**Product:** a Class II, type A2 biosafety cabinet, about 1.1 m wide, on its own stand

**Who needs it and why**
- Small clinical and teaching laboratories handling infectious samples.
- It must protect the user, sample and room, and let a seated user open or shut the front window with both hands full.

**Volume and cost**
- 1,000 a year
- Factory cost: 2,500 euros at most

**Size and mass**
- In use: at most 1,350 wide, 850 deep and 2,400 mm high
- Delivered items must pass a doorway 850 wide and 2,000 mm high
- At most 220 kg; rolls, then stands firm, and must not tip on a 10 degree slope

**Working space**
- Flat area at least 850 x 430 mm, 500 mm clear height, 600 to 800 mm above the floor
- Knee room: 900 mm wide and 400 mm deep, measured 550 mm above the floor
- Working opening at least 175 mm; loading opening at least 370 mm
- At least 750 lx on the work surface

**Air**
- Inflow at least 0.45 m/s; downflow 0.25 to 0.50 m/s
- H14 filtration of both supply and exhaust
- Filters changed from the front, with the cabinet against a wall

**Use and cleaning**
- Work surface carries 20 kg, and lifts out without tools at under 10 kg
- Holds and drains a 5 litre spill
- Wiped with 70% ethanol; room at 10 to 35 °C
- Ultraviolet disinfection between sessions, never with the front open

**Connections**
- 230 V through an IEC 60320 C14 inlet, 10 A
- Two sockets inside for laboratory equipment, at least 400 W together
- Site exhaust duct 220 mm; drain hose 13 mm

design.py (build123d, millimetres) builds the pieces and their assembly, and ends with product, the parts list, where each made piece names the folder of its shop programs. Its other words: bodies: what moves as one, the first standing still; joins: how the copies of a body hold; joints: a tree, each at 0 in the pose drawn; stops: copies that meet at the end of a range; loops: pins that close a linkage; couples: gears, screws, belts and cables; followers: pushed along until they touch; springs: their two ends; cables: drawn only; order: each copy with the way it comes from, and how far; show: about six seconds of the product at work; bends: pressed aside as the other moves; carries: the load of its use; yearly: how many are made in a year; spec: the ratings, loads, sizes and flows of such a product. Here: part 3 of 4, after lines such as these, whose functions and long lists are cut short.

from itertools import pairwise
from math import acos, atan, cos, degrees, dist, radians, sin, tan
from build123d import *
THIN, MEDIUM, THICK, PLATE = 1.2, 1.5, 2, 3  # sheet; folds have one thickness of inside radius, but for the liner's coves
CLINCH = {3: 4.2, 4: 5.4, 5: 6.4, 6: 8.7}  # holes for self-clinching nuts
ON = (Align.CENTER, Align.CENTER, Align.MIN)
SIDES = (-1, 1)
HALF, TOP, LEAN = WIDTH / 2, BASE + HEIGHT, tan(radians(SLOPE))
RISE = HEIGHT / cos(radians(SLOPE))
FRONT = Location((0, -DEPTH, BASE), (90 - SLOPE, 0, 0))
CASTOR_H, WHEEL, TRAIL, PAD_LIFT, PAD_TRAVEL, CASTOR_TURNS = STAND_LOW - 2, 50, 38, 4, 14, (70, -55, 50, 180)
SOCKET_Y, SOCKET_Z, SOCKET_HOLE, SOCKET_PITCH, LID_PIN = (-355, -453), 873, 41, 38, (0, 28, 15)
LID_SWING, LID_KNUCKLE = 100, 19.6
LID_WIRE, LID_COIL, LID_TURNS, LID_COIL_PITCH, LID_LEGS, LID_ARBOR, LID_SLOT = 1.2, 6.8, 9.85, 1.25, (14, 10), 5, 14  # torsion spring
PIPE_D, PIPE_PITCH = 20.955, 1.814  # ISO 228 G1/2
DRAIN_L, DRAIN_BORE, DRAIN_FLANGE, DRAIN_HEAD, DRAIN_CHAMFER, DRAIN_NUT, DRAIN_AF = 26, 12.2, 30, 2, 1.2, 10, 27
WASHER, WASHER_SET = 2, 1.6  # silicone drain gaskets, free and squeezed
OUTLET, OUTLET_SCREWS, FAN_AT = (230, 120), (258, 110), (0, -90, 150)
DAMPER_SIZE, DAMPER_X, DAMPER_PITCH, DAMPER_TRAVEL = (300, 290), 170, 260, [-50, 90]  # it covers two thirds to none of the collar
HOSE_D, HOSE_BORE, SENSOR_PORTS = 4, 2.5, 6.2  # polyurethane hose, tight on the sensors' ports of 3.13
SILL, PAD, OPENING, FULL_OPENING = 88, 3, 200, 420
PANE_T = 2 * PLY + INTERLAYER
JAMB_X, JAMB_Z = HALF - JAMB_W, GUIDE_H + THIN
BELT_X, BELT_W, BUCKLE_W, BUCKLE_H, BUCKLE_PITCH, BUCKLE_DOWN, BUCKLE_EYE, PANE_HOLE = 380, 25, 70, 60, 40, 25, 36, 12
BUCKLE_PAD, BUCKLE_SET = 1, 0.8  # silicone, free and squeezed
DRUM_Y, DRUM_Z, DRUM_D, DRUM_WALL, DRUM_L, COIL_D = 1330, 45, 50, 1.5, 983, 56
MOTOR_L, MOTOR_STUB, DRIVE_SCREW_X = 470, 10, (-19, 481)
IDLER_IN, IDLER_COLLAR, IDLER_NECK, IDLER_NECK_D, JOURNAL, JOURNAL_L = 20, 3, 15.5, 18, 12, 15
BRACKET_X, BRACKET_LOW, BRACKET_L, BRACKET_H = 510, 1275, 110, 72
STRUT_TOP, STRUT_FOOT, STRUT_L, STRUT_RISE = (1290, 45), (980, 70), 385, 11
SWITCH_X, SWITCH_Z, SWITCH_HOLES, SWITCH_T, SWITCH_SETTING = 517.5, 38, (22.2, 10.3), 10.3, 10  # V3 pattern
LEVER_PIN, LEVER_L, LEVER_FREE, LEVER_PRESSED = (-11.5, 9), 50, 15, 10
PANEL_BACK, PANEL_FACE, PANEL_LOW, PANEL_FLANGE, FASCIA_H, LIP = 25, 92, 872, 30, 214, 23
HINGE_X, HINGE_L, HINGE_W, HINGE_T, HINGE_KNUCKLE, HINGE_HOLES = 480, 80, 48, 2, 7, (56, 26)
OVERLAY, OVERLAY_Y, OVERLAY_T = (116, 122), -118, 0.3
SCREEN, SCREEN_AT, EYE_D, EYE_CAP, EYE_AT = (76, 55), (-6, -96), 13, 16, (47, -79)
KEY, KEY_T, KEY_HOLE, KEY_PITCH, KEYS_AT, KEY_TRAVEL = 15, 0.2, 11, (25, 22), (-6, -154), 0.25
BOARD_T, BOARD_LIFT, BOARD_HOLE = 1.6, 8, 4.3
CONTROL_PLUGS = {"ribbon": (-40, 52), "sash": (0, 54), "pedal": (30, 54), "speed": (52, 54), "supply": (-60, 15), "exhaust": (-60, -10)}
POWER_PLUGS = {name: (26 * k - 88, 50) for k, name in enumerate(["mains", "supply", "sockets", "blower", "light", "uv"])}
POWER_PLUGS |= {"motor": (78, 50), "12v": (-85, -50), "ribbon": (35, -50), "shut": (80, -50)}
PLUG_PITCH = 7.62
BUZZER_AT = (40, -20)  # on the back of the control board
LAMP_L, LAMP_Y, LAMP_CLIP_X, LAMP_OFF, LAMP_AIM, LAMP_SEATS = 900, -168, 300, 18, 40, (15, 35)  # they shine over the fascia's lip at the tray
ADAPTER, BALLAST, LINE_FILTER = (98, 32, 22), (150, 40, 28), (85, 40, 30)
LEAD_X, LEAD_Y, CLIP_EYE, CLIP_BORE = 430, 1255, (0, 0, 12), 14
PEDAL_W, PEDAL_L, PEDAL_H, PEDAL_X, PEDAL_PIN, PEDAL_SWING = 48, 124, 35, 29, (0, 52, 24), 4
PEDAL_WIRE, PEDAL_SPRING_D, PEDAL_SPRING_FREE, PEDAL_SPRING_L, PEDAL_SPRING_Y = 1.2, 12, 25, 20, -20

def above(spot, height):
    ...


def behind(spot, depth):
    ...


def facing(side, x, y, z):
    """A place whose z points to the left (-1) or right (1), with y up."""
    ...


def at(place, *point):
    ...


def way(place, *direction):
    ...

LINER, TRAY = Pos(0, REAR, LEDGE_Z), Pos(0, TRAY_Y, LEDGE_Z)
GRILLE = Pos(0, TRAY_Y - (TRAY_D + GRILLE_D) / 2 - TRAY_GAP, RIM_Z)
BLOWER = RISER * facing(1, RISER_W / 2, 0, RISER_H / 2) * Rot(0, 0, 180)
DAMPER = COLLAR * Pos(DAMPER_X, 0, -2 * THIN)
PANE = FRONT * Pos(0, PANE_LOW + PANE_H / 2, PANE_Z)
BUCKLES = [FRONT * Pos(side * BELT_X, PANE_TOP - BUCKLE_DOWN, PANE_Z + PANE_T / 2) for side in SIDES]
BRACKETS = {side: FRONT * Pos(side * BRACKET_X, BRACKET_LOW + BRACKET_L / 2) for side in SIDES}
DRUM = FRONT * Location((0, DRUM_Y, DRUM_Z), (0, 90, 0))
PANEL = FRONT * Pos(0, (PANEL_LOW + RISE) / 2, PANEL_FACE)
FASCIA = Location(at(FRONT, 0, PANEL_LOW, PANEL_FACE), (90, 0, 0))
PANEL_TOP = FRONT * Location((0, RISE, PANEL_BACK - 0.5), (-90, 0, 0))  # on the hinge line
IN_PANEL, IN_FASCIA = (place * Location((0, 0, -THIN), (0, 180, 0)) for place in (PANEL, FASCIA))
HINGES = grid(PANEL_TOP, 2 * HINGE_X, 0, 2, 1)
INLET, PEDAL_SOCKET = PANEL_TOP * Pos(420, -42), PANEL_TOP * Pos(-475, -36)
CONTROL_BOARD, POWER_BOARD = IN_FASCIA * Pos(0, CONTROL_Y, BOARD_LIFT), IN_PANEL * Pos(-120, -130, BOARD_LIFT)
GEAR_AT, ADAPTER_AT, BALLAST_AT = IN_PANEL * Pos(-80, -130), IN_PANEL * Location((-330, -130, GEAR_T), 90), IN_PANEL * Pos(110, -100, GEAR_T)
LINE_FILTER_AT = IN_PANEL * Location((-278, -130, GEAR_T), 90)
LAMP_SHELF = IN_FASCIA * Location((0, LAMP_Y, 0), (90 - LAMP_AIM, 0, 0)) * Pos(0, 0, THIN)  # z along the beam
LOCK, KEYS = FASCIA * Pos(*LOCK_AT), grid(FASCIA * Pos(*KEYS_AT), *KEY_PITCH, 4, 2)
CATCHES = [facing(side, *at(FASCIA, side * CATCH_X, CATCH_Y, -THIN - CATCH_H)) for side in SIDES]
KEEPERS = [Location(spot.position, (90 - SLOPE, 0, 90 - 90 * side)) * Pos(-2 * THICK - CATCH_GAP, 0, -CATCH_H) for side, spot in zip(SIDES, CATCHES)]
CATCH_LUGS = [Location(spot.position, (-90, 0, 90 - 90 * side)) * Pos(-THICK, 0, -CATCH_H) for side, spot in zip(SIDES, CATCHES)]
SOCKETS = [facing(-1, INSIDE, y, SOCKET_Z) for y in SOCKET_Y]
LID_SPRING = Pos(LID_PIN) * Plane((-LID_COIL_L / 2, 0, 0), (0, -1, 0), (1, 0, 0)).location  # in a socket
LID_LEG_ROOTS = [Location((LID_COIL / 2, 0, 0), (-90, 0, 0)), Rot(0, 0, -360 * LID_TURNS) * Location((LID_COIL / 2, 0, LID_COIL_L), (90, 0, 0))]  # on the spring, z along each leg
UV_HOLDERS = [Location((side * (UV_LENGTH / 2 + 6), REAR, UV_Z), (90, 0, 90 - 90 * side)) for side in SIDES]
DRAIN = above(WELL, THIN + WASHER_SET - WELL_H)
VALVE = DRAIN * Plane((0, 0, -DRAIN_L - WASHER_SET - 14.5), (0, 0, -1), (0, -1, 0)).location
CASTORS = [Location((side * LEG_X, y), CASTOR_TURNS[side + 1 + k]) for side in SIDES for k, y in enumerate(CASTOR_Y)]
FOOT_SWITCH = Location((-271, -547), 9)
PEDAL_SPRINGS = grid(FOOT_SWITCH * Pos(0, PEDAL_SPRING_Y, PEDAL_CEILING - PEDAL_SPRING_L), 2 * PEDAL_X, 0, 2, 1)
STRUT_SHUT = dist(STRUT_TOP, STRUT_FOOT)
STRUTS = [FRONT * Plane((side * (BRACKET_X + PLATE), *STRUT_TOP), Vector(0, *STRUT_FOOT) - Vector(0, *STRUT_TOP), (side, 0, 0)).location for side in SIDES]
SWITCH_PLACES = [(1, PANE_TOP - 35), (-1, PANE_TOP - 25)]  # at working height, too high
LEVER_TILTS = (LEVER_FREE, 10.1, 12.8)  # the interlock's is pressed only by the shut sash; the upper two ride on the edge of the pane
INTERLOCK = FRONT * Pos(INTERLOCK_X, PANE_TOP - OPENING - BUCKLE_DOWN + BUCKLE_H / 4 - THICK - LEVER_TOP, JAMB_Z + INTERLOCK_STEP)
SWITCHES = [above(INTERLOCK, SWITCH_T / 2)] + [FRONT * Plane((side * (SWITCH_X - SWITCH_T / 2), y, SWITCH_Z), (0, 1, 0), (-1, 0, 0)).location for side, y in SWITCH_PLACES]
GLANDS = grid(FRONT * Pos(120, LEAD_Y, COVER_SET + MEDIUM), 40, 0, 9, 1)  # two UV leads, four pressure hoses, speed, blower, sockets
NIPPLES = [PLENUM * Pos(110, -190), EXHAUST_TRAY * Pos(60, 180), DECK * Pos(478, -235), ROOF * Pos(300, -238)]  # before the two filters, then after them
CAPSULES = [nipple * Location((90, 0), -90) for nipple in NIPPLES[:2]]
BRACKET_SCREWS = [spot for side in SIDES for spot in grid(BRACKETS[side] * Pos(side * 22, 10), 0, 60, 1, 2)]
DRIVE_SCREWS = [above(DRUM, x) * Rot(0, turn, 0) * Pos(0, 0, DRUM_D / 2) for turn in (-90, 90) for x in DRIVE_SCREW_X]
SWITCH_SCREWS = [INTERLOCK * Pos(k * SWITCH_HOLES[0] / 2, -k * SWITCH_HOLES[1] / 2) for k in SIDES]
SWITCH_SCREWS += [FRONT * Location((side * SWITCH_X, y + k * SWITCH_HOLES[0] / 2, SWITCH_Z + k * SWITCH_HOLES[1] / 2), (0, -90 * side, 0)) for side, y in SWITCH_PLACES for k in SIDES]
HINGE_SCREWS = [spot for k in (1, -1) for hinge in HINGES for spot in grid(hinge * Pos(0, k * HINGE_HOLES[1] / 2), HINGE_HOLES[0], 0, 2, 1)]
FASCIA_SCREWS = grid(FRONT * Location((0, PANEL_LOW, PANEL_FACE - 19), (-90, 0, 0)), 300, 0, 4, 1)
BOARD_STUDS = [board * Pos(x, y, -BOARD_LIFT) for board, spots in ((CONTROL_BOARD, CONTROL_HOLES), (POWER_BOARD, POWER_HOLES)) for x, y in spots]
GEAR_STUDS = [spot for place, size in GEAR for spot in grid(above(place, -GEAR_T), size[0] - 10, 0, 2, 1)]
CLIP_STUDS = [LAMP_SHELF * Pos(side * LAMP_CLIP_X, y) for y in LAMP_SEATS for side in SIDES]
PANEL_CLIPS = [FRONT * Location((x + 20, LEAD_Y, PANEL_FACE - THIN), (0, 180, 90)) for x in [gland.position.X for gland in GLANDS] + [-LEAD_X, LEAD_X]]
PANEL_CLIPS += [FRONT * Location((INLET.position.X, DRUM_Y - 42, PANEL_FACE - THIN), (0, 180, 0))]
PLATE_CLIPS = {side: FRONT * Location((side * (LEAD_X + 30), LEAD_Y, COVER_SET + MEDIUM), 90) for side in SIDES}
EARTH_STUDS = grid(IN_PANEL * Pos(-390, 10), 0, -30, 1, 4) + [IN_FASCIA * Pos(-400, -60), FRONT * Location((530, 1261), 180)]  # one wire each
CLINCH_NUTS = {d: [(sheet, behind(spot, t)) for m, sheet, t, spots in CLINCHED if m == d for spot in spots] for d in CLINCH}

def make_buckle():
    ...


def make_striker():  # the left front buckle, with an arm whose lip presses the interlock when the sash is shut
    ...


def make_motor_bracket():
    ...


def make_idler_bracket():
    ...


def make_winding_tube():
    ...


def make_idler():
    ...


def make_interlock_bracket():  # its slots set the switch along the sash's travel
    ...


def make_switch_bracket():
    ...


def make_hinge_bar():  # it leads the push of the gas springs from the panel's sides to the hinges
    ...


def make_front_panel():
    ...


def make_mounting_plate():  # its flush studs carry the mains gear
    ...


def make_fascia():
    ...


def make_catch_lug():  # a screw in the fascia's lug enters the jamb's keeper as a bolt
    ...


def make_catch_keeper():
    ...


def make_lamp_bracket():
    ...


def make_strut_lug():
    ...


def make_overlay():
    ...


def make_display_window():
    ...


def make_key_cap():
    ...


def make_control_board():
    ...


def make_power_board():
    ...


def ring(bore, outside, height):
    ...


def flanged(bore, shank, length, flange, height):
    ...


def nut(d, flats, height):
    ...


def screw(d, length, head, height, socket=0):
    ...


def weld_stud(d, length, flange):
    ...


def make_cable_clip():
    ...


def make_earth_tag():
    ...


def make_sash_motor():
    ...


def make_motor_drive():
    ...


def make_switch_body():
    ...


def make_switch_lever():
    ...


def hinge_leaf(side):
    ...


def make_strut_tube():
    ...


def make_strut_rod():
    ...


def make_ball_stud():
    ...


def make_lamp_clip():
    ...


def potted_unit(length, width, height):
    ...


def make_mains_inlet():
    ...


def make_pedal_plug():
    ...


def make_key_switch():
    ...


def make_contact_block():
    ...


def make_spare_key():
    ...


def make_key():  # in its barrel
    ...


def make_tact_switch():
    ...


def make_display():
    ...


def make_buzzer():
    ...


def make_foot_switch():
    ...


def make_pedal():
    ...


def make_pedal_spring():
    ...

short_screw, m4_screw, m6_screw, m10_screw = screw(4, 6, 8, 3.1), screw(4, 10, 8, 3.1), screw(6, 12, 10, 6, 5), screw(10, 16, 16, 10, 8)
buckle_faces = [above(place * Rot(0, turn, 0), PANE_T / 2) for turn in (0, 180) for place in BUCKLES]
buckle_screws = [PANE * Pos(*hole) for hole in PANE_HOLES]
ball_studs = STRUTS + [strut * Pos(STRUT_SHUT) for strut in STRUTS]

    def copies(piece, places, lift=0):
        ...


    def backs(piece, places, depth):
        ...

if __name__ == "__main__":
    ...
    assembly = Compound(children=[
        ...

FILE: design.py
        above(buckle_faces[0], BUCKLE_SET) * make_striker(),  # Striker-1
        *copies(make_buckle(), buckle_faces[1:], BUCKLE_SET),  # Buckle
        *copies(ring(5.3, 10, PANE_T + 2 * BUCKLE_SET), buckle_screws, -BUCKLE_SET),  # Buckle sleeve
        *backs(screw(5, 20, 9.5, 2.75, 3), buckle_screws, BUCKLE_SET + THICK),  # Buckle screw
        *copies(nut(5, 8, 6.2), buckle_screws, PANE_T + BUCKLE_SET + THICK),  # Buckle nut
        BRACKETS[-1] * make_motor_bracket(),  # Motor bracket-1
        BRACKETS[1] * make_idler_bracket(),  # Idler bracket-1
        *copies(m6_screw, BRACKET_SCREWS, PLATE),  # Bracket screw
        above(DRUM, -BRACKET_X) * make_sash_motor(),  # Sash motor-1
        above(DRUM, MOTOR_L + 1 - BRACKET_X) * make_motor_drive(),  # Motor drive-1
        DRUM * make_winding_tube(),  # Winding tube-1
        above(DRUM, DRUM_L / 2) * make_idler(),  # Idler-1
        behind(DRUM, -BRACKET_X) * flanged(JOURNAL, JOURNAL + 2, 8, 20, 1),  # Idler bush-1
        *copies(m4_screw, DRIVE_SCREWS),  # Drive screw
        *copies(ring(DRUM_D + 0.1, COIL_D, BELT_W), [above(DRUM, side * BELT_X) for side in SIDES], -BELT_W / 2),  # Wound belt
        *copies(make_switch_bracket(), [FRONT * Location((side * SWITCH_X, y, JAMB_Z), 90 - 90 * side) for side, y in SWITCH_PLACES]),  # Switch bracket
        INTERLOCK * make_interlock_bracket(),  # Interlock bracket-1
        *copies(make_switch_body(), SWITCHES),  # Sash switch
        *copies(make_switch_lever(), [place * Location(LEVER_PIN, tilt) for place, tilt in zip(SWITCHES, LEVER_TILTS)]),  # Switch lever
        *copies(screw(3, 16, 5.6, 2.4), SWITCH_SCREWS, SWITCH_T),  # Switch screw
        *backs(nut(3, 5.5, 2.4), SWITCH_SCREWS, THIN),  # Switch nut

        PANEL * make_front_panel(),  # Front panel-1
        PANEL_TOP * make_hinge_bar(),  # Hinge bar-1
        FASCIA * make_fascia(),  # Fascia-1
        *copies(short_screw, FASCIA_SCREWS, THIN),  # Fascia screw
        *copies(hinge_leaf(1), HINGES),  # Fixed leaf
        *copies(hinge_leaf(-1), HINGES),  # Moving leaf
        *copies(m4_screw, HINGE_SCREWS, HINGE_T),  # Hinge screw
        *copies(make_strut_lug(), [FRONT * Location((side * BRACKET_X, STRUT_FOOT[0], PANEL_FACE - THIN), (180, 0, 90 - 90 * side)) for side in SIDES]),  # Strut lug
        *copies(make_strut_tube(), STRUTS, STRUT_RISE),  # Gas spring tube
        *copies(make_strut_rod(), ball_studs[2:], STRUT_RISE),  # Gas spring rod
        *copies(make_ball_stud(), ball_studs),  # Ball stud
        *backs(nut(6, 10, 7), ball_studs, PLATE),  # Ball stud nut
        *copies(make_catch_keeper(), KEEPERS),  # Catch keeper
        *copies(make_catch_lug(), CATCH_LUGS),  # Catch lug
        *copies(m4_screw, CATCHES),  # Catch screw
        FASCIA * make_overlay(),  # Overlay-1
        FASCIA * Pos(*SCREEN_AT) * make_display_window(),  # Display window-1
        *copies(make_key_cap(), KEYS, OVERLAY_T),  # Key cap
        *copies(make_tact_switch(), KEYS, -THIN - BOARD_LIFT),  # Tact switch
        *copies(Cylinder(1.75, 7.5, align=ON), KEYS, 2 - THIN - BOARD_LIFT),  # Tact button
        FASCIA * Pos(*SCREEN_AT, -THIN - BOARD_LIFT) * make_display(),  # Display-1
        FASCIA * Pos(*EYE_AT, -THIN - BOARD_LIFT) * Cylinder(EYE_CAP / 2, BOARD_LIFT + THIN, align=ON),  # Infrared receiver-1
        CONTROL_BOARD * make_control_board(),  # Control board-1
        CONTROL_BOARD * Pos(*BUZZER_AT, BOARD_T) * make_buzzer(),  # Buzzer-1
        POWER_BOARD * make_power_board(),  # Power board-1
        GEAR_AT * make_mounting_plate(),  # Mounting plate-1
        *copies(Cylinder(2, 16, align=ON), BOARD_STUDS[5:]),  # Long clinch stud
        *copies(Cylinder(2, 8, align=ON), GEAR_STUDS),  # Short clinch stud
        *copies(weld_stud(4, 16, 5.5), BOARD_STUDS[:5]),  # Board stud
        *copies(ring(4.3, 8, BOARD_LIFT - 1), BOARD_STUDS, 1),  # Board spacer
        *copies(nut(4, 7, 3.2), BOARD_STUDS, BOARD_LIFT + BOARD_T),  # Board nut
        *copies(weld_stud(4, 8, 5.5), CLIP_STUDS + EARTH_STUDS),  # Short stud
        *copies(nut(4, 7, 3.2), [above(spot, lift) for spots, lift in ((GEAR_STUDS, 3), (CLIP_STUDS, 1.5), (EARTH_STUDS, 2.7)) for spot in spots]),  # Stud nut
        ADAPTER_AT * potted_unit(*ADAPTER),  # Power supply-1
        BALLAST_AT * potted_unit(*BALLAST),  # UV ballast-1
        LINE_FILTER_AT * potted_unit(*LINE_FILTER),  # Line filter-1
        *copies(make_lamp_bracket(), [IN_FASCIA * Pos(side * LAMP_CLIP_X, LAMP_Y) for side in SIDES]),  # Lamp bracket
        *copies(make_lamp_clip(), CLIP_STUDS, 1),  # Lamp clip
        *copies(Cylinder(8, LAMP_L), [LAMP_SHELF * Location((0, y, LAMP_OFF), (0, 90, 0)) for y in LAMP_SEATS]),  # LED lamp
        *copies(make_earth_tag(), EARTH_STUDS, 1),  # Earth tag
        *copies(ring(4.1, 7.6, 0.9), EARTH_STUDS, 1.8),  # Lock washer
        *copies(make_cable_clip(), [*PANEL_CLIPS, *PLATE_CLIPS.values(), *CAPSULES]),  # Cable clip
        INLET * make_mains_inlet(),  # Mains inlet-1
        PEDAL_SOCKET * make_pedal_plug(),  # Pedal connector-1
        behind(PEDAL_SOCKET, THIN) * nut(8, 13, 4),  # Connector nut-1
        LOCK * make_key_switch(),  # Key switch-1
        above(LOCK, -16) * make_contact_block(),  # Contact block-1
        behind(LOCK, THIN) * nut(22, 26, 5),  # Key switch nut-1
        LOCK * make_key(),  # Key-1
        LOCK * Pos(0, -9, 24) * Torus(10, 0.7),  # Key ring-1
        LOCK * Location((0, -20, 24), (-90, 0, 0)) * make_spare_key(),  # Spare key-1
        FOOT_SWITCH * make_foot_switch(),  # Foot switch-1
        FOOT_SWITCH * Pos(-PEDAL_X) * make_pedal(),  # Up pedal-1
        FOOT_SWITCH * Pos(PEDAL_X) * make_pedal(),  # Down pedal-1
        *copies(make_pedal_spring(), PEDAL_SPRINGS),  # Pedal spring
    ])


LEFT, RIGHT, FORE, BACK, UP, DOWN = [-1, 0, 0], [1, 0, 0], [0, -1, 0], [0, 1, 0], [0, 0, 1], [0, 0, -1]
OUT, IN, UPHILL, DOWNHILL = way(FRONT, 0, 0, 1), way(FRONT, 0, 0, -1), way(FRONT, 0, 1, 0), way(FRONT, 0, -1, 0)
DRAIN_UP, DRAIN_DOWN, BEAM = way(DRAIN, 0, 0, 1), way(DRAIN, 0, 0, -1), way(LAMP_SHELF, 0, 0, 1)
HANDS = [(1, "Left", LEFT, RIGHT), (2, "Right", RIGHT, LEFT)]  # number, name, outward, inward
WHITE, BLUE, STEEL, STAINLESS = "#e6e4e4 paint", "#1d3a7e paint", "steel DC01", "stainless steel 304"
PIVOT = (RISE + HINGE_KNUCKLE / 2, PANEL_BACK - 0.5)
CATCH_FREE, CATCH_OUT, PAD_DOWN = 8 * 360, 15 * 360, 360 * PAD_TRAVEL / 1.75
BELT_RATIO = radians(COIL_D / 2)  # mm of sash a degree of the winding tube


def strut_angle(length):
    a, b = dist(PIVOT, STRUT_TOP), dist(PIVOT, STRUT_FOOT)
    return degrees(acos((a * a + b * b - length * length) / (2 * a * b)))


PANEL_SWING = strut_angle(STRUT_L) + strut_angle(STRUT_SHUT)  # shut, the gas springs lie past centre


def some(name, *numbers):
    return [f"{name}-{k}" for k in numbers]


def run(name, last, first=1):
    return some(name, *range(first, last + 1))


def made(material, finish, *names, **more):
    return {name: {"folder": name.lower().replace(" ", "_"), "material": material, "finish": finish, **more} for name in names}


def standard(code, *names):
    return {name: {"bought": code} for name in names}


def bought(name, material, finish, grams, *threads, **more):
    return {"bought": name, "material": material, "finish": finish, "grams": grams, **({"threads": list(threads)} if threads else {}), **more}


def thread(male, d, pitch, start, end, place=Pos()):
    return {"male": male, "d": d, "pitch": pitch, "from": at(place, 0, 0, start), "to": at(place, 0, 0, end)}


def join(kind, host, *names):
    return [[name, host, kind] for name in names]


def joint(name, kind, on, place, axis, span=None, **more):
    """A joint that moves the body of the same name; the axis is given in the axes of place."""
    return {"name": name, "type": kind, "on": on, "moves": name, "at": at(place, 0), "axis": way(place, *axis), **({"range": span} if span else {}), **more}


def put(names, direction=None, travel=60, **more):
    return {"put": [names] if isinstance(names, str) else names, **({"from": direction, "travel": travel} if direction else {}), **more}


def group(name, *steps):
    return {"group": name, "steps": list(steps)}


def clinched(sheet):
    return [(f"Clinch nut M{d}-{k}", spot) for d, nuts in CLINCH_NUTS.items() for k, (host, spot) in enumerate(nuts, 1) if host == sheet]


def nuts_in(*sheets):
    return [name for sheet in sheets for name, _ in clinched(sheet)]


def with_nuts(sheet):
    return [put(sheet)] + [put(name, way(spot, 0, 0, 1), 8) for name, spot in clinched(sheet)]


def with_screws(switch):
    out, back = (way(SWITCH_SCREWS[2 * switch - 1], 0, 0, k) for k in (1, -1))
    pair = (2 * switch - 1, 2 * switch)
    return [put([f"Sash switch-{switch}", f"Switch lever-{switch}"], out), put(some("Switch screw", *pair), out), put(some("Switch nut", *pair), back, 8)]


def act(name, moves, to, grip, spot, by, *curve):
    return {"act": name, "joint": moves, "from": 0, "to": to, "grip": grip, "at": spot, "by": by, "curve": curve, "source": "worked"}


def fixed(place, *points):
    return [["cabinet", at(place, *point)] for point in points]


def carried(place, *points):
    return [["panel", at(place, *point)] for point in points]


def cable(d, colour, *runs):
    return {"d": d, "finish": f"{colour} rubber", "through": [point for points in runs for point in points]}


def power_plug(name, pin=0):
    x, y = POWER_PLUGS[name]
    return carried(POWER_BOARD * Pos(x + pin * PLUG_PITCH, y), (0, 0, BOARD_T), (0, 0, 22), (0, y / 2, 28))


def control_plug(name, port=0):
    """From a socket of the control board over the flanges into the upper panel."""
    x, y = CONTROL_PLUGS[name]
    return carried(CONTROL_BOARD * Pos(x, y + port * SENSOR_PORTS / 2), (0, 0, BOARD_T), (0, 0, 22)) + carried(FRONT, (-x, PANEL_LOW, 50), (-x, PANEL_LOW + 40, 52))


def hinge_loop(x):
    """From a clip in the panel, the slack for its swing hangs below the winding tube."""
    place = FRONT * Pos(x, LEAD_Y)
    return carried(place, (40, -40, 79), (30, -2, 79), (20, 0, 79), (10, -2, 79), (0, -40, 78), (0, -110, 76)) + fixed(place, (0, -125, 60), (0, -110, 45), (0, -25, 45))


def through_gland(k):
    return hinge_loop(GLANDS[k].position.X) + fixed(GLANDS[k], (0, 0, 36), (0, 0, 22), (0, 0, -8), (0, 0, -30))


def side_lead(side):
    return hinge_loop(side * LEAD_X) + fixed(PLATE_CLIPS[side], CLIP_EYE)


def switch_lead(k, side, *points):
    return side_lead(side) + fixed(FRONT, (side * 496, 1230, SWITCH_Z), *points) + fixed(SWITCHES[k], (34, -1.5, 0), (22, -1.5, 0))


def inlet_lead(x, y):
    return carried(INLET, (x, y, -31), (x, y, -45)) + carried(PANEL_CLIPS[-1], (-x, 42, 4), CLIP_EYE)


def earth_lead(k):
    return (fixed if k == 5 else carried)(EARTH_STUDS[k], (15, 0, 3), (35, 0, 8))


def sensor_hose(k):
    """From its port of a pressure sensor into the shell."""
    return control_plug(("supply", "exhaust")[k % 2], SIDES[k // 2]) + carried(FRONT, (10, 1120, 50)) + through_gland(2 + k)


def tap_hose(k):
    return fixed(NIPPLES[k], (0, 0, 35), (0, 0, 13))


CASTOR = "levelling castor, wheel 50, stem M12, 250 kg"
FAN = "double-inlet EC centrifugal blower 180, 230 V 400 W, 1200 m3/h at 500 Pa, thermally protected"
MOTOR = "tubular motor 45, 230 V 120 W, 10 N m, 15 rpm, with brake, limit switches, obstacle stop and thermal cut-out"  # it stops as the belts lose their load
MICROSWITCH = "lever microswitch V3, raised lever 50 mm, 5 A 250 V"
STRUT = "gas spring 300 N, 385 long, rod 8, tube 18, with end stop and ball studs M6"
HINGE = "butt hinge 80 x 48 x 2, steel, plain holes"
TACT = "SMD tact switch 6 x 6, 9.5 high, 3.5 N, 12 V 50 mA"

KEY_SWITCH = "key switch 22 mm, 2 positions, maintained, 10 A 250 V, push-on tabs"
OUTLET_SOCKET = "panel socket 230 V 10 A, earthed, IP44, with gasket, sealed rear cap and lid on a torsion spring, preload 40 degrees, 6 Ncm shut, 21 Ncm open"
BALL_VALVE = "ball valve G1/2, female, lever, DN 15, stainless, PTFE seats, breakaway 2 N m"
PEDALS = f"double foot switch, momentary, 20 N, 5 A 250 V, 110 x 130, with return springs {PEDAL_WIRE} x {PEDAL_SPRING_D}, free length {PEDAL_SPRING_FREE}, 2.8 N/mm"
RAIL_NUMBERS = {1: (1, 2, 3), 2: (4, 5, 6)}
PLATE_STUDS = run("Long clinch stud", 6) + run("Short clinch stud", 6)
PANEL_GEAR = (["Mounting plate-1"] + PLATE_STUDS + run("Board stud", 5) + run("Board spacer", 11) + run("Board nut", 11) + run("Short stud", 9) + run("Stud nut", 15)
              + run("Tact switch", 8) + run("Lamp bracket", 2) + run("Lamp clip", 4) + run("LED lamp", 2) + run("Cable clip", 12) + run("Earth tag", 5) + run("Lock washer", 5)
              + [f"{name}-1" for name in ("Overlay", "Display window", "Display", "Infrared receiver", "Buzzer", "Control board", "Power board", "Power supply",
                                          "UV ballast", "Line filter", "Mains inlet", "Pedal connector", "Connector nut", "Key switch", "Contact block", "Key switch nut")])

product = {
    "name": "Class II A2 biosafety cabinet, 1.1 m",
    "yearly": 1000,
    "pieces": {
        **made("mild steel S235", WHITE, "Front leg", "Left rear leg", "Right rear leg", "Top rail", "Foot rail", "Cross rail", "Post", "End plate"),
        **made(STEEL, WHITE, "Left wall", "Right wall", "Buffer lug", "Back and roof", "Back stiffener", "Exhaust hood", "Roof bar", "Exhaust collar", "Damper", "Hinge rail",
               "Front plate", "Left jamb", "Right jamb", "Switch bracket", "Interlock bracket", "Front panel", "Hinge bar", "Mounting plate", "Strut lug", "Catch keeper"),
        **made(STEEL, BLUE, "Fascia", "Catch lug", "Lamp bracket"),
        **made(STEEL, "light grey paint", "Plenum", "Exhaust tray", "Tray stop", "Press bar", "Riser", "Riser cheek"),
        **made(STEEL, "zinc steel", "Motor bracket", "Idler bracket", "Buckle", "Striker"),
        **made(STAINLESS, "stainless steel", "Sump", "Left wall foot", "Right wall foot", "Ledge", "Liner", "Filter deck", "Filter stop", "Hatch sill", "Apron",
               "Work tray", "Tray stiffener", "Tray handle", "Intake grille"),
        **made(STAINLESS, "stainless steel", "Drain coupling", threads=[thread(True, PIPE_D, PIPE_PITCH, -DRAIN_L, -WASHER_SET - THIN)]),
        **made(STAINLESS, "stainless steel", "Drain nut", threads=[thread(False, PIPE_D, PIPE_PITCH, 0, DRAIN_NUT)]),
        **made("aluminium 5052-H32", "aluminium", "Diffuser"),
        **made("aluminium 6061-T6", "aluminium", "Winding tube", "Idler", "Filter spacer", "Jamb spacer"),
        **made("silicone", "white rubber", "Drain gasket", "Valve gasket", "Buckle pad", "Sash wiper", "Sill pad"),
        **made("foam", "black foam", "Supply gasket", "Exhaust gasket", "Front gasket"),
        **made("soda-lime glass", "clear", "Sash"),
        **made("PVC", "white plastic", "Sash guide"),
        **made("PET", "#66666a plastic", "Overlay"),
        **made("PET", "clear", "Display window", "Sash interlayer"),
        **made("PET", "white plastic", "Key cap", flexible=True),
        **made("FR4", "green", "Control board", "Power board"),
        **standard("ISO4762 M10x16", "Stand screw"), **standard("ISO4762 M10x16 A2", "Body screw"),
        **standard("ISO4762 M6x100 A2", "Filter screw"), **standard("ISO4762 M6x12 A2", "Blower screw", "Bracket screw"),
        **standard("ISO7045 M4x10 A2", "Diffuser screw", "Plate screw", "Drive screw", "Hinge screw", "Catch screw"), **standard("ISO7045 M4x6 A2", "Damper screw", "Fascia screw"),
        **standard("ISO7045 M4x30 A2", "Jamb screw"), **standard("ISO7045 M3x10 A2", "Fitting screw"), **standard("ISO7045 M3x16", "Switch screw"),
        **standard("ISO7380 M5x20", "Buckle screw"), **standard("ISO7040 M5", "Buckle nut"), **standard("ISO7040 M6", "Ball stud nut"),
        **standard("ISO4032 M3", "Switch nut"), **standard("ISO4032 M4", "Board nut", "Stud nut"), **standard("ISO4035 M8x1", "Connector nut"),
        **standard("STANDOFF M4x30", "Diffuser standoff"), **standard("GLAND M12", "Gland"),
        **standard("STUD M4x16", "Long clinch stud"), **standard("STUD M4x8", "Short clinch stud"),
        **{f"Clinch nut M{d}": {"bought": f"CLINCH M{d}"} for d in CLINCH},  # nuts and standoffs in stainless sheet are of hardened stainless steel
        "Gland nut": bought("gland locknut M12 x 1.5", "pa6", "light grey plastic", 1, thread(False, 12, 1.5, 0, 5)),
        "Hole plug": bought("snap-in blanking cap for a 20 mm hole", "pa66", "white plastic", 1.3),
        "Screw cap": bought("snap-on cover cap 18 for M4 pan heads", "pp", "white plastic", 0.6),
        "Blind grommet": bought("rubber grommet, blind, for a 20 mm hole, 1.2 mm panel", "rubber", "black rubber", 2, flexible=True),
        "Locating stud": bought("weld stud M8 x 16, ISO 13918 PT, steel 4.8, copper plated", "mild steel S235", WHITE, 6),
        "Board stud": bought("weld stud M4 x 16, ISO 13918 PT, steel 4.8, copper plated", "mild steel S235", "copper plated steel", 1.4, thread(True, 4, 0.7, 2, 16)),
        "Short stud": bought("weld stud M4 x 8, ISO 13918 PT, steel 4.8, copper plated", "mild steel S235", "copper plated steel", 0.7, thread(True, 4, 0.7, 1, 8)),
        "Weld nut": bought("hexagon weld nut M10, DIN 929, A2", STAINLESS, "stainless steel", 10, thread(False, 10, 1.5, 0, 8)),
        "Tray pin": bought("plain weld pin 3 x 10, stainless A2", STAINLESS, "stainless steel", 0.6),
        "Casing rivet": bought("closed-end blind rivet 4 x 8, dome, stainless, grip 0.5 to 3", STAINLESS, "stainless steel", 1.2, set=True),
        "Rivet nut": bought("blind rivet nut M12, flat head, sheet 1-4, steel", "zinc steel", "zinc steel", 18, thread(False, 12, 1.75, -11.5, -23)),
        "Board spacer": bought("round spacer M4 x 7, bore 4.3, outside 8, nylon", "pa66", "white plastic", 0.3),
        "Buckle sleeve": bought("round spacer M5 x 8, bore 5.3, outside 10, nylon", "pa66", "white plastic", 0.5),
        "Plate spacer": bought("round spacer M4 x 2, bore 4.3, outside 8, nylon", "pa66", "white plastic", 0.1),
        "Lock washer": bought("spring lock washer M4, DIN 127 B, 4.1 x 7.6 x 0.9", "zinc steel", "zinc steel", 0.2),
        "Duct sleeve": bought("silicone duct sleeve, bore 220, wall 2, 60 long", "silicone", "white rubber", 100),
        "Hose clip": bought("worm-drive hose clip 210 to 230, band 12, DIN 3017", STAINLESS, "stainless steel", 65),
        "Castor stem": bought(CASTOR, "steel", "brass", 110, thread(True, 12, 1.75, CASTOR_H, CASTOR_H + 25)),
        "Castor housing": bought(CASTOR, "aluminium", "#e2dbd2 paint", 190, thread(False, 12, 1.75, 22, 34)),
        "Castor wheel": bought(CASTOR, "pa6", "black plastic", 45),
        "Castor pad": bought(CASTOR, "steel", "black", 60, thread(True, 12, 1.75, 0, -40)),
        "Castor thumbwheel": bought(CASTOR, "pa6", "#b02418 plastic", 10),
        "Socket": bought(OUTLET_SOCKET, "pa6", "#2c5f94 plastic", 55),
        "Socket lid": bought(OUTLET_SOCKET, "pa6", "#2c5f94 plastic", 10),
        "Lid spring": bought(OUTLET_SOCKET, "stainless spring steel 301", "stainless steel", 2),
        "UV holder": bought("twist lampholder G13, surface mounting, 250 V 2 A", "pbt", "white plastic", 20),
        "UV lamp": bought("germicidal lamp T8 G13, 30 W, 253.7 nm", "glass", "clear", 140),
        "Drain valve": bought(BALL_VALVE, "stainless steel 316", "stainless steel", 170, *[thread(False, PIPE_D, PIPE_PITCH, 27.5, 14.5, facing(side, 0, 0, 0)) for side in SIDES]),
        "Valve lever": bought(BALL_VALVE, "stainless steel 316", "yellow", 50),
        "Valve seat": bought(BALL_VALVE, "PTFE", "white plastic", 1),
        "Hose barb": bought("hose barb fitting G1/2, hose 13 mm, stainless", "stainless steel 316", "stainless steel", 70, thread(True, PIPE_D, PIPE_PITCH, 0, -12)),
        "Pressure tap": bought("hose barb fitting M5, hose 2.5 mm, straight, brass", "brass", "brass", 2.6, thread(True, 5, 0.8, 0, -4.5)),
        "Hose filter": bought("in-line HEPA capsule 14 x 52, 99.99% at 0.1 um, barbs for hose 2.5 mm", "pp", "white plastic", 4),
        "Supply filter": bought("HEPA filter H14, 915 x 457 x 69, 100 Pa at 0.45 m/s", "glass paper in aluminium frame", "white", 5000),
        "Exhaust filter": bought("HEPA filter H14, 762 x 457 x 69, 100 Pa at 0.45 m/s", "glass paper in aluminium frame", "white", 4200),
        "Blower": bought(FAN, "galvanised steel", "zinc steel", 4000),
        "Blower wheel": bought(FAN, "galvanised steel", "zinc steel", 2500),
        "Sash buffer": bought("rubber stop buffer 15 x 10, stud M4 x 10", "rubber", "black rubber", 5, thread(True, 4, 0.7, 0, -10)),
        "Sash motor": bought(MOTOR, "steel", "dark grey paint", 1700),
        "Motor drive": bought(MOTOR, "aluminium", "aluminium", 150, *[thread(False, 4, 0.7, 23.4, 11, facing(side, 0, 0, 20)) for side in SIDES]),
        "Idler bush": bought("flanged plain bush 12 x 14 x 9, flange 20, plastic", "pom", "grey plastic", 1),
        "Wound belt": bought("polyester webbing 25 x 1, 900 long, sewn loop", "fabric", "black fabric", 19),
        "Sash switch": bought(MICROSWITCH, "pbt", "black plastic", 6),
        "Switch lever": bought(MICROSWITCH, STAINLESS, "stainless steel", 1),
        "Fixed leaf": bought(HINGE, "zinc steel", "zinc steel", 45),
        "Moving leaf": bought(HINGE, "zinc steel", "zinc steel", 32),
        "Gas spring tube": bought(STRUT, "mild steel S235", "black paint", 126),
        "Gas spring rod": bought(STRUT, "steel C35", "chrome", 88),
        "Ball stud": bought(STRUT, "zinc steel", "zinc steel", 9, thread(True, 6, 1, 0, -12.5)),
        "Tact switch": bought(TACT, "pa6", "black plastic", 0.25),
        "Tact button": bought(TACT, "pom", "grey plastic", 0.07),
        "Display": bought("graphic LCD module 3.7 inch, serial, 5 V 0.4 W", "glass", "#2a2a48", 60),
        "Infrared receiver": bought("infrared receiver 38 kHz with filter cap, 5 V", "epoxy", "black plastic", 1),
        "Buzzer": bought("piezo buzzer with driver, 24 x 10, 12 V, 90 dB at 10 cm, pins for a circuit board", "abs", "black plastic", 4),
        "Power supply": bought("potted power supply 230 V to 12 V 12 W, double insulated", "white plastic, potted", "white plastic", 90),
        "UV ballast": bought("electronic ballast 230 V for one T8 tube of 30 W", "white plastic, potted", "white plastic", 130),
        "Line filter": bought("potted mains line filter 250 V 10 A, push-on tabs", "white plastic, potted", "light grey plastic", 110),
        "Lamp clip": bought("spring clip for T5 tubes", "stainless spring steel 301", "stainless steel", 3, flexible=True),
        "LED lamp": bought("LED tube lamp T5, 900 long, 230 V 12 W, 1200 lm, beam 120 degrees, with driver, double insulated", "pc", "white, lit", 90),
        "Cable clip": bought("self-adhesive cable clip for bundles to 14 mm", "pa66", "white plastic", 3),
        "Earth tag": bought("crimp earth tag M4, tinned", "copper", "tin", 1),
        "Mains inlet": bought("IEC appliance inlet C14, 10 A, with fuse, snap-in, 1.2 mm panel", "pa6", "black plastic", 17),
        "Pedal connector": bought("panel connector M8, 3 poles, with angled plug", "pa6", "black plastic", 8, thread(True, 8, 1, 0, -10)),
        "Key switch": bought(KEY_SWITCH, "zinc alloy", "chrome", 45, thread(True, 22, 1.5, -1, -16)),
        "Contact block": bought(KEY_SWITCH, "pa6", "black plastic", 10),
        "Key switch nut": bought("panel nut M22 x 1.5", "brass", "nickel", 8, thread(False, 22, 1.5, 0, 5)),
        "Key": bought(KEY_SWITCH, "zinc alloy", "chrome", 24),
        "Key ring": bought("split key ring 21", "spring steel", "nickel", 1),
        "Spare key": bought("spare key", "brass", "nickel", 6),
        "Foot switch": bought(PEDALS, "steel", "#9aa0a8 paint", 290),
        "Up pedal": bought(PEDALS, "abs", "#c03428 plastic", 32),
        "Down pedal": bought(PEDALS, "abs", "#4c4e60 plastic", 32),
        "Pedal spring": bought(PEDALS, "spring steel", "zinc steel", 2.4),
    },
    "bodies": {
        "cabinet": [],
        "sash": run("Sash", 2) + ["Sash interlayer-1", "Striker-1"] + run("Buckle", 3) + [name for kind in ("Buckle pad", "Buckle sleeve", "Buckle screw", "Buckle nut") for name in run(kind, 4)],
        "winder": ["Motor drive-1", "Winding tube-1", "Idler-1"] + run("Drive screw", 4) + run("Wound belt", 2),
        "blower": ["Blower wheel-1"],
        "damper": ["Damper-1"] + run("Damper screw", 2) + nuts_in("Damper-1"),
        "tray": ["Work tray-1"] + run("Tray stiffener", 2) + run("Tray handle", 2),
        "grille": ["Intake grille-1"],
        "drain": ["Valve lever-1"],
        "panel": (["Front panel-1", "Hinge bar-1", "Fascia-1"] + run("Fascia screw", 4) + run("Moving leaf", 2) + run("Hinge screw", 8, 5) + run("Strut lug", 2)
                  + some("Ball stud", 3, 4) + some("Ball stud nut", 3, 4) + run("Catch lug", 2) + some("Hole plug", 7, 8) + PANEL_GEAR
                  + nuts_in("Hinge bar-1", "Fascia-1", "Catch lug-1", "Catch lug-2")),
        "key": ["Key-1", "Key ring-1", "Spare key-1"],  # the key pulls out of its barrel, and ring and spare key dangle
        "up pedal": ["Up pedal-1"],
        "down pedal": ["Down pedal-1"],
        **{f"{body} {k}": [f"{name}-{k}" for name in names] for body, count, *names in (
            ("button", 8, "Key cap", "Tact button"), ("lid", 2, "Socket lid"), ("lever", 3, "Switch lever"), ("catch", 2, "Catch screw"),
            ("strut", 2, "Gas spring tube"), ("rod", 2, "Gas spring rod"), ("swivel", 4, "Castor housing"), ("wheel", 4, "Castor wheel"),
            ("level", 4, "Castor pad", "Castor thumbwheel")) for k in range(1, count + 1)},
    },
    "joins": [
        # MIG in the stand
        *[[f"{rail}-{k}", leg, "weld"] for k, hand, *_ in HANDS for rail in ("Top rail", "Foot rail") for leg in (f"Front leg-{k}", f"{hand} rear leg-1")],
        *join("weld", "Post-1", *run("Cross rail", 2)),
        *[[f"End plate-{k + 1}", f"Cross rail-{k % 3 + 1}", "weld"] for k in range(6)],
        *[[f"Locating stud-{k + 1}", f"Top rail-{k // 2 + 1}", "weld"] for k in range(4)],
        *[[f"Rivet nut-{k + 1}", f"Foot rail-{k // 2 + 1}", "crimp"] for k in range(4)],
        *[[f"Hole plug-{n}", host, "snap"] for k, hand, *_ in HANDS for n, host in zip(RAIL_NUMBERS[k], 2 * [f"{hand} rear leg-1"] + [f"Foot rail-{k}"])],
        # Unbroken TIG seams in the chamber, on the work tray and round the air path; spot welds on other stiffeners, bars and lugs; studs and pins by stud gun
        *[pair for k, hand, *_ in HANDS for pair in join("weld", f"{hand} wall-1", "Back and roof-1", "Hinge rail-1", f"Buffer lug-{k}")],
        *[pair for k, hand, *_ in HANDS for pair in join("weld", f"{hand} wall foot-1", "Sump-1", "Apron-1", f"Weld nut-{k}")],
        *join("weld", "Sump-1", "Liner-1", "Apron-1"), *join("weld", "Liner-1", *run("Ledge", 2)),
        *[[f"Tray pin-{k + 1}", f"Ledge-{k // 2 + 1}", "weld"] for k in range(4)],
        *join("weld", "Filter deck-1", "Liner-1", "Hatch sill-1", *run("Filter stop", 4)),
        *join("weld", "Back and roof-1", "Exhaust hood-1", "Hinge rail-1", *run("Roof bar", 2), *run("Back stiffener", 2)),
        *join("weld", "Exhaust hood-1", "Exhaust collar-1", *run("Roof bar", 2)),
        *join("weld", "Work tray-1", *run("Tray stiffener", 2), *run("Tray handle", 2)),
        *join("weld", "Plenum-1", "Riser-1", *run("Riser cheek", 2), *run("Press bar", 2)),
        *join("weld", "Riser-1", "Exhaust collar-2", *run("Riser cheek", 2)),
        *join("weld", "Exhaust tray-1", "Exhaust collar-3", *some("Press bar", 3, 4), *run("Tray stop", 2)), *[[f"Tray stop-{k}", f"Press bar-{k}", "weld"] for k in (3, 4)],
        *join("weld", "Left jamb-1", "Catch keeper-1", "Interlock bracket-1", "Switch bracket-2"),
        *join("weld", "Right jamb-1", "Catch keeper-2", "Switch bracket-1"),
        *join("weld", "Front panel-1", *run("Strut lug", 2), "Hinge bar-1", "Mounting plate-1", *run("Short stud", 8, 5)),
        *join("weld", "Fascia-1", *run("Catch lug", 2), *run("Board stud", 5), *run("Lamp bracket", 2), "Short stud-9"),
        *[[f"Short stud-{k + 1}", f"Lamp bracket-{k % 2 + 1}", "weld"] for k in range(4)],
        *join("weld", "Right wall-1", "Short stud-10"),
        # The chamber is passivated and the casing coated inside and out before they meet; polyurethane sealant closes their riveted laps and all gaps between them
        *join("glue", "Sump-1", "Back and roof-1", "Left wall-1", "Right wall-1"), *join("glue", "Liner-1", "Left wall-1", "Right wall-1"),
        *join("stake", "Liner-1", *run("Casing rivet", 4)), *join("stake", "Sump-1", *run("Casing rivet", 9, 5)),
        *[[f"Clinch nut M{d}-{k}", sheet, "press"] for d, nuts in CLINCH_NUTS.items() for k, (sheet, _) in enumerate(nuts, 1)],
        *join("press", "Filter deck-1", *run("Diffuser standoff", 4)),
        *join("press", "Idler bracket-1", "Idler bush-1"), *join("press", "Mounting plate-1", *PLATE_STUDS),
        ["Screw cap-1", "Jamb screw-1", "press"], ["Screw cap-2", "Jamb screw-4", "press"],  # they snap over the heads
        *join("snap", "Left wall-1", *some("Blind grommet", 1, 2)), *join("snap", "Liner-1", *some("Blind grommet", 3, 4)),
        *join("snap", "Front panel-1", "Mains inlet-1"), *join("snap", "Fascia-1", *some("Hole plug", 7, 8)),
        *join("glue", "Supply filter-1", *run("Supply gasket", 2)), *join("glue", "Exhaust filter-1", *run("Exhaust gasket", 2)),
        *join("glue", "Front panel-1", *run("Cable clip", 12)), *join("glue", "Front plate-1", *some("Cable clip", 13, 14)),
        ["Cable clip-15", "Plenum-1", "glue"], ["Cable clip-16", "Exhaust tray-1", "glue"], *[[f"Cable clip-{14 + k}", f"Hose filter-{k}", "clamp"] for k in (1, 2)],
        *join("glue", "Sash interlayer-1", *run("Sash", 2)), *[[f"Key cap-{k}", f"Tact button-{k}", "glue"] for k in range(1, 9)],
        *join("glue", "Filter deck-1", "Sash wiper-1"),  # the wiper's ends stick on the walls too
        *join("glue", "Apron-1", "Sill pad-1"), *join("glue", "Fascia-1", "Overlay-1", "Display window-1"),
        *join("solder", "Control board-1", "Display-1", "Infrared receiver-1", "Buzzer-1", *run("Tact switch", 8)),
        *[[f"Lamp clip-{k + 1}", f"LED lamp-{k // 2 + 1}", "clamp"] for k in range(4)],
        *join("clamp", "Duct sleeve-1", *run("Hose clip", 2)),
        ["Duct sleeve-1", "Exhaust collar-2", "press"],  # once the plenum is in, the clips squeeze the sleeve on both inner collars
        *join("glue", "Winding tube-1", *run("Wound belt", 2)),  # the first turn is bonded, and nearly two turns never unwind
        *join("linked", "Key ring-1", "Key-1", "Spare key-1"),
    ],
    "joints": [
        joint("winder", "hinge", "cabinet", DRUM, UP, [-OPENING / BELT_RATIO, (FULL_OPENING - OPENING) / BELT_RATIO], holds_by=["Sash motor-1", "Motor drive-1"]),
        joint("sash", "slide", "cabinet", PANE, BACK, [-OPENING, FULL_OPENING - OPENING]),
        joint("blower", "hinge", "cabinet", BLOWER * Pos(*FAN_AT), LEFT),
        joint("damper", "slide", "cabinet", DAMPER, RIGHT, DAMPER_TRAVEL, holds_by=["Damper screw-1", "Exhaust hood-1"]),  # its screws are slackened first
        joint("tray", "slide", "cabinet", TRAY, UP, [0, 60], loose=True),
        joint("grille", "slide", "cabinet", GRILLE, UP, [0, 60], loose=True),
        joint("drain", "hinge", "cabinet", VALVE, UP, [0, 90], holds_by=["Drain valve-1", "Valve lever-1"]),
        joint("panel", "hinge", "cabinet", FRONT * Pos(0, *PIVOT), LEFT, [0, PANEL_SWING], holds_by=["Gas spring tube-1", "Gas spring rod-1"],
              after={"catch 1": CATCH_FREE, "catch 2": CATCH_FREE}),
        joint("key", "hinge", "panel", LOCK, DOWN, [0, 90], holds_by=["Key switch-1", "Key-1"]),
        *[joint(f"{name} pedal", "hinge", "cabinet", FOOT_SWITCH * Pos(*PEDAL_PIN), RIGHT, [0, PEDAL_SWING]) for name in ("up", "down")],
        # Buttons and switch levers keep no setting: springs inside the bought units return them
        *[joint(f"button {k}", "slide", "panel", place, DOWN, [0, KEY_TRAVEL]) for k, place in enumerate(KEYS, 1)],
        *[joint(f"lid {k}", "hinge", "cabinet", place * Pos(*LID_PIN), LEFT, [0, LID_SWING]) for k, place in enumerate(SOCKETS, 1)],
        *[joint(f"lever {k}", "hinge", "cabinet", place * Pos(*LEVER_PIN), UP, [LEVER_PRESSED - tilt - 1, LEVER_FREE - tilt]) for k, (place, tilt) in enumerate(zip(SWITCHES, LEVER_TILTS), 1)],
        *[joint(f"catch {k}", "screw", "panel", place, UP, [0, CATCH_OUT], pitch=0.7, comes_out=True) for k, place in enumerate(CATCHES, 1)],  # the plugs are pried off first
        *[joint(f"strut {k}", "hinge", "cabinet", above(place, STRUT_RISE), UP) for k, place in enumerate(STRUTS, 1)],
        *[joint(f"rod {k}", "slide", f"strut {k}", above(place, STRUT_RISE), RIGHT, [-2, STRUT_L - STRUT_SHUT]) for k, place in enumerate(STRUTS, 1)],
        *[joint(f"swivel {k}", "hinge", "cabinet", above(place, CASTOR_H), UP) for k, place in enumerate(CASTORS, 1)],
        *[joint(f"wheel {k}", "hinge", f"swivel {k}", place * Pos(TRAIL, 0, WHEEL / 2), BACK) for k, place in enumerate(CASTORS, 1)],
        *[joint(f"level {k}", "screw", f"swivel {k}", place, DOWN, [0, PAD_DOWN], pitch=1.75) for k, place in enumerate(CASTORS, 1)],  # once on the floor, the pads jack it off its wheels
    ],
    "couples": [{"follows": "sash", "drive": "winder", "ratio": BELT_RATIO, "cable": True}],
    "followers": [{"joint": f"lever {k}", "between": [f"Switch lever-{k}", cam], "toward": 1} for k, cam in enumerate(("Striker-1", "Sash-2", "Sash-2"), 1)],
    "loops": [{"between": [f"rod {k}", "panel"], "at": at(place, STRUT_SHUT, 0, STRUT_RISE), "axis": RIGHT} for k, place in enumerate(STRUTS, 1)],
    "stops": [
        {"joint": "sash", "at": -OPENING, "between": ["Sash-1", "Sill pad-1"]},
        {"joint": "sash", "at": FULL_OPENING - OPENING, "between": ["Sash-1", "Sash buffer-1"]},
        *[{"joint": "damper", "at": end, "between": ["Damper screw-1", "Exhaust hood-1"]} for end in DAMPER_TRAVEL],
        {"joint": "panel", "at": 0, "between": ["Fascia-1", "Left jamb-1"]},
        {"joint": "panel", "at": PANEL_SWING, "between": ["Gas spring rod-1", "Gas spring tube-1"]},
        *[{"joint": f"{name} pedal", "at": end, "between": [f"{name.title()} pedal-1", "Foot switch-1"]} for name in ("up", "down") for end in (0, PEDAL_SWING)],
        *[{"joint": f"lid {k}", "at": 0, "between": [f"Socket lid-{k}", f"Socket-{k}"]} for k in (1, 2)],
    ],
    "springs": [
        *[{"copy": f"Pedal spring-{k}", "from": ["cabinet", at(seat, 0)], "to": [f"{name} pedal", at(seat, 0, 0, PEDAL_SPRING_L)]}
          for k, (name, seat) in enumerate(zip(("up", "down"), PEDAL_SPRINGS), 1)],
        *[{"copy": f"Lid spring-{k}", "from": ["cabinet", at(socket * LID_SPRING * LID_LEG_ROOTS[0], 0, 0, LID_LEGS[0])],
           "to": [f"lid {k}", at(socket * LID_SPRING * LID_LEG_ROOTS[1], 0, 0, LID_LEGS[1])]} for k, socket in enumerate(SOCKETS, 1)],
    ],
    "bends": [["Sash wiper-1", "Sash-1"]],
    "cables": [
        *[{"d": 4, "finish": "black fabric", "through": [["winder", at(FRONT, x, DRUM_Y + 5, DRUM_Z - COIL_D / 2)], *fixed(FRONT, (x, DRUM_Y - 5, DRUM_Z - COIL_D / 2)),
                                                         ["sash", at(buckle, 0, BUCKLE_EYE)]]}
          for x, buckle in zip((-BELT_X, BELT_X), BUCKLES)],  # the free runs of the belts
        cable(6, "black", carried(PEDAL_SOCKET, (0, 18, 11)),
              fixed(Pos(), (-475, -450, TOP + 6), (-470, -60, TOP + 6), (-460, 10, TOP + 4), (-440, 20, TOP - 60), (-200, 20, 900), (-174, 20, 500),
                    (-185, 20, 340), (-224, 20, 257), (-260, 20, 185), (-250, 10, 72), (-240, -20, 10), (-250, -128, 4), (-270, -380, 10)),
              fixed(FOOT_SWITCH, (0, PEDAL_L / 2 + 16, 15))),
        # Mains: fused inlet, key switch, line filter, power board; earth to the panel, and from it to the shell, the loads and the fascia
        cable(2.5, "brown", inlet_lead(7, 3), carried(FRONT, (470, 1100, 82), (470, 930, 78), (480, PANEL_LOW, 50)), carried(LOCK, (0, 5, -43))),
        cable(2.5, "brown", carried(LOCK, (0, -5, -43), (-25, 0, -42)), carried(FRONT, (460, PANEL_LOW, 50)), carried(LINE_FILTER_AT, (-65, -8, 18), (11 - LINE_FILTER[0] / 2, -8, 18))),
        cable(2.5, "blue", inlet_lead(-7, 3), carried(FRONT, (410, 950, 80)), carried(LINE_FILTER_AT, (-65, 8, 18), (11 - LINE_FILTER[0] / 2, 8, 18))),
        *[cable(2.5, colour, carried(LINE_FILTER_AT, (LINE_FILTER[0] / 2 - 11, y, 18), (65, y, 18)), power_plug("mains", pin)[::-1]) for colour, y, pin in (("brown", -8, -1), ("blue", 8, 0))],
        cable(2.5, "green", inlet_lead(0, 7), earth_lead(0)[::-1]),
        cable(2.5, "green", earth_lead(1), side_lead(1), earth_lead(5)[::-1]),
        cable(2.5, "green", earth_lead(2), power_plug("mains", 1)[::-1]),
        cable(2.5, "green", earth_lead(3), carried(FRONT, (370, 1050, 80), (360, PANEL_LOW, 50)), earth_lead(4)[::-1]),
        # Loads, in sheathed cables of two to four cores
        cable(5, "white", power_plug("supply"), carried(ADAPTER_AT, (80, 0, 14), (ADAPTER[0] / 2 - 11, 0, 14))),
        cable(5, "red", power_plug("12v"), carried(ADAPTER_AT, (-80, 0, 14), (11 - ADAPTER[0] / 2, 0, 14))),
        cable(5, "white", power_plug("uv"), carried(BALLAST_AT, (-100, 0, 16), (11 - BALLAST[0] / 2, 0, 16))),
        *[cable(4, "white", carried(BALLAST_AT, (BALLAST[0] / 2 - 11, 6 * side, 16), (100, 20, 16)), through_gland(k),
                fixed(Pos(), (side * 440, -490, 1860), (side * 520, -400, 1800), (side * 520, -100, 1500)), fixed(UV_HOLDERS[k], (0, 0, -50), (0, 0, -15), (0, 0, -4)))
          for k, side in enumerate(SIDES)],
        cable(6, "black", power_plug("blower"), through_gland(7), fixed(BLOWER * Pos(*FAN_AT), (160, -20, 0), (OUTLET[0] / 2 + 4, 0, 0))),
        cable(6, "black", power_plug("sockets"), through_gland(8), fixed(Pos(), (460, -490, 1860), (530, -460, 1700), (530, -455, 1300)), fixed(SOCKETS[1], (0, 50, -45), (0, 0, -28))),
        cable(6, "black", fixed(SOCKETS[1], (0, 0, -28), (-20, 0, -42)), fixed(SOCKETS[0], (20, 0, -42), (0, 0, -28))),
        cable(6, "white", power_plug("motor"), side_lead(-1), fixed(FRONT, (-495, DRUM_Y - 50, 12), (9 - BRACKET_X, DRUM_Y, DRUM_Z - 27))),
        *[cable(5, "white", power_plug("light"), carried(FRONT, (270, 1100, 50), (400 + 10 * k, PANEL_LOW, 50)),
                carried(LAMP_SHELF * Pos(-LAMP_L / 2, y, LAMP_OFF), (-20 - 8 * k, 10, -15), (0, 0, 0))) for k, y in enumerate(LAMP_SEATS)],
        # Signals
        cable(6, "grey", control_plug("ribbon"), power_plug("ribbon")[::-1]),
        cable(4, "grey", control_plug("pedal"), carried(FRONT, (-440, 1100, 78), (-475, 1360, 82)), carried(PEDAL_SOCKET, (0, 0, -25), (0, 0, -10))),
        cable(4, "grey", power_plug("shut"), carried(FRONT, (-330, 1000, 70)), switch_lead(0, -1, (-496, 850, SWITCH_Z), (-496, 780, 56), (-485, 745, 56))),
        *[cable(4, "grey", control_plug("sash"), carried(FRONT, (side * LEAD_X, 935, 60)), switch_lead(k, side)) for k, side in ((1, 1), (2, -1))],
        cable(4, "grey", control_plug("speed"), carried(FRONT, (-10, 1120, 55)), through_gland(6), fixed(BLOWER * Pos(*FAN_AT), (160, -20, -10), (OUTLET[0] / 2 + 4, 0, -8))),
        # A hose from each side of each filter; those from the dirty side pass a HEPA capsule while still inside the suction
        *[cable(HOSE_D, "white", fixed(clip * Pos(CLIP_EYE), (0, -26, 0), (0, -50, 0)), tap_hose(k)) for k, clip in enumerate(CAPSULES)],
        *[cable(HOSE_D, "white", sensor_hose(k), fixed(clip * Pos(CLIP_EYE), (0, 50, 10), (0, 26, 0))) for k, clip in enumerate(CAPSULES)],
        cable(HOSE_D, "white", sensor_hose(2), fixed(Pos(), (470, -510, 1820)), tap_hose(2)),
        cable(HOSE_D, "white", sensor_hose(3), fixed(Pos(), (420, -480, 1860), (420, -40, 1900)), tap_hose(3)),
    ],
    "order": [  # threads through the shell and in the drain go in with sealant, those of blower, winder and switches with thread locker
        *[group(f"{hand} frame", put(f"Foot rail-{k}"), put([f"Front leg-{k}", f"{hand} rear leg-1"], UP), put(f"Top rail-{k}", UP),
                put(some("Locating stud", 2 * k - 1, 2 * k), UP), put(some("Rivet nut", 2 * k - 1, 2 * k), DOWN)) for k, hand, *_ in HANDS],
        group("rear frame", put("Cross rail-1"), put("Post-1", UP), put("Cross rail-2", UP), put(some("End plate", 1, 2), LEFT), put(some("End plate", 4, 5), RIGHT)),
        group("middle beam", put("Cross rail-3"), put("End plate-3", LEFT), put("End plate-6", RIGHT)),
        *[group(f"buffer lug {k}", *with_nuts(f"Buffer lug-{k}")) for k in (1, 2)],
        *[group(f"{hand} wall", *with_nuts(f"{hand} wall-1"), put(f"@buffer lug {k}", OUT)) for k, hand, *_ in HANDS],
        *[group(f"{hand} foot", put(f"{hand} wall foot-1"), put(f"Weld nut-{k}", UP, 100)) for k, hand, *_ in HANDS],
        *[group(f"{hand} ledge", put(f"Ledge-{k}"), put(some("Tray pin", 2 * k - 1, 2 * k), UP)) for k, hand, *_ in HANDS],
        *[group(f"roof bar {k}", *with_nuts(f"Roof bar-{k}")) for k in (1, 2)],
        group("back", *with_nuts("Back and roof-1"), put(run("Back stiffener", 2), FORE, 600),
              put("Exhaust hood-1", UP), put("Exhaust collar-1", UP), put("@roof bar 1", UP), put("@roof bar 2", UP)),
        group("liner", *with_nuts("Liner-1"), put("@Left ledge", DOWN, 100), put("@Right ledge", DOWN, 100)),
        group("hatch sill", *with_nuts("Hatch sill-1")),
        group("deck", *with_nuts("Filter deck-1"), put(run("Diffuser standoff", 4) + run("Filter stop", 4), UP), put("@hatch sill", UP)),
        group("rail", *with_nuts("Hinge rail-1")),
        group("chamber", *with_nuts("Sump-1"), put("@Left foot", LEFT, 100), put("@Right foot", RIGHT, 100), put("@liner", UPHILL, 100), put("@deck", UP, 100), put("Apron-1", OUT)),
        group("casing", put("@back"), put("@Left wall", LEFT, 100), put("@Right wall", RIGHT, 100), put("@rail", OUT), put("Short stud-10", OUT)),
        group("shell", put("@chamber"), put("@casing", path=[way(FRONT, 0, 100, 0), [0, 0, 750]]), put(run("Casing rivet", 4), OUT), put(run("Casing rivet", 9, 5), BACK)),
        put("@Left frame"), put("@rear frame", RIGHT), put("@middle beam", RIGHT), put("@Right frame", RIGHT),
        *[put(some(name, *RAIL_NUMBERS[k]), outward) for name in ("Stand screw", "Hole plug") for k, _, outward, _ in HANDS],
        *[put([f"Castor {name}-{k}" for name in ("stem", "housing", "wheel", "pad", "thumbwheel")], DOWN) for k in range(1, 5)],
        put("@shell", UP), put(run("Body screw", 2), DOWN, 80),

        put("Drain gasket-1", DRAIN_UP, 35), put("Drain coupling-1", DRAIN_UP, 35), put("Drain nut-1", DRAIN_DOWN), put("Valve gasket-1", DRAIN_DOWN),
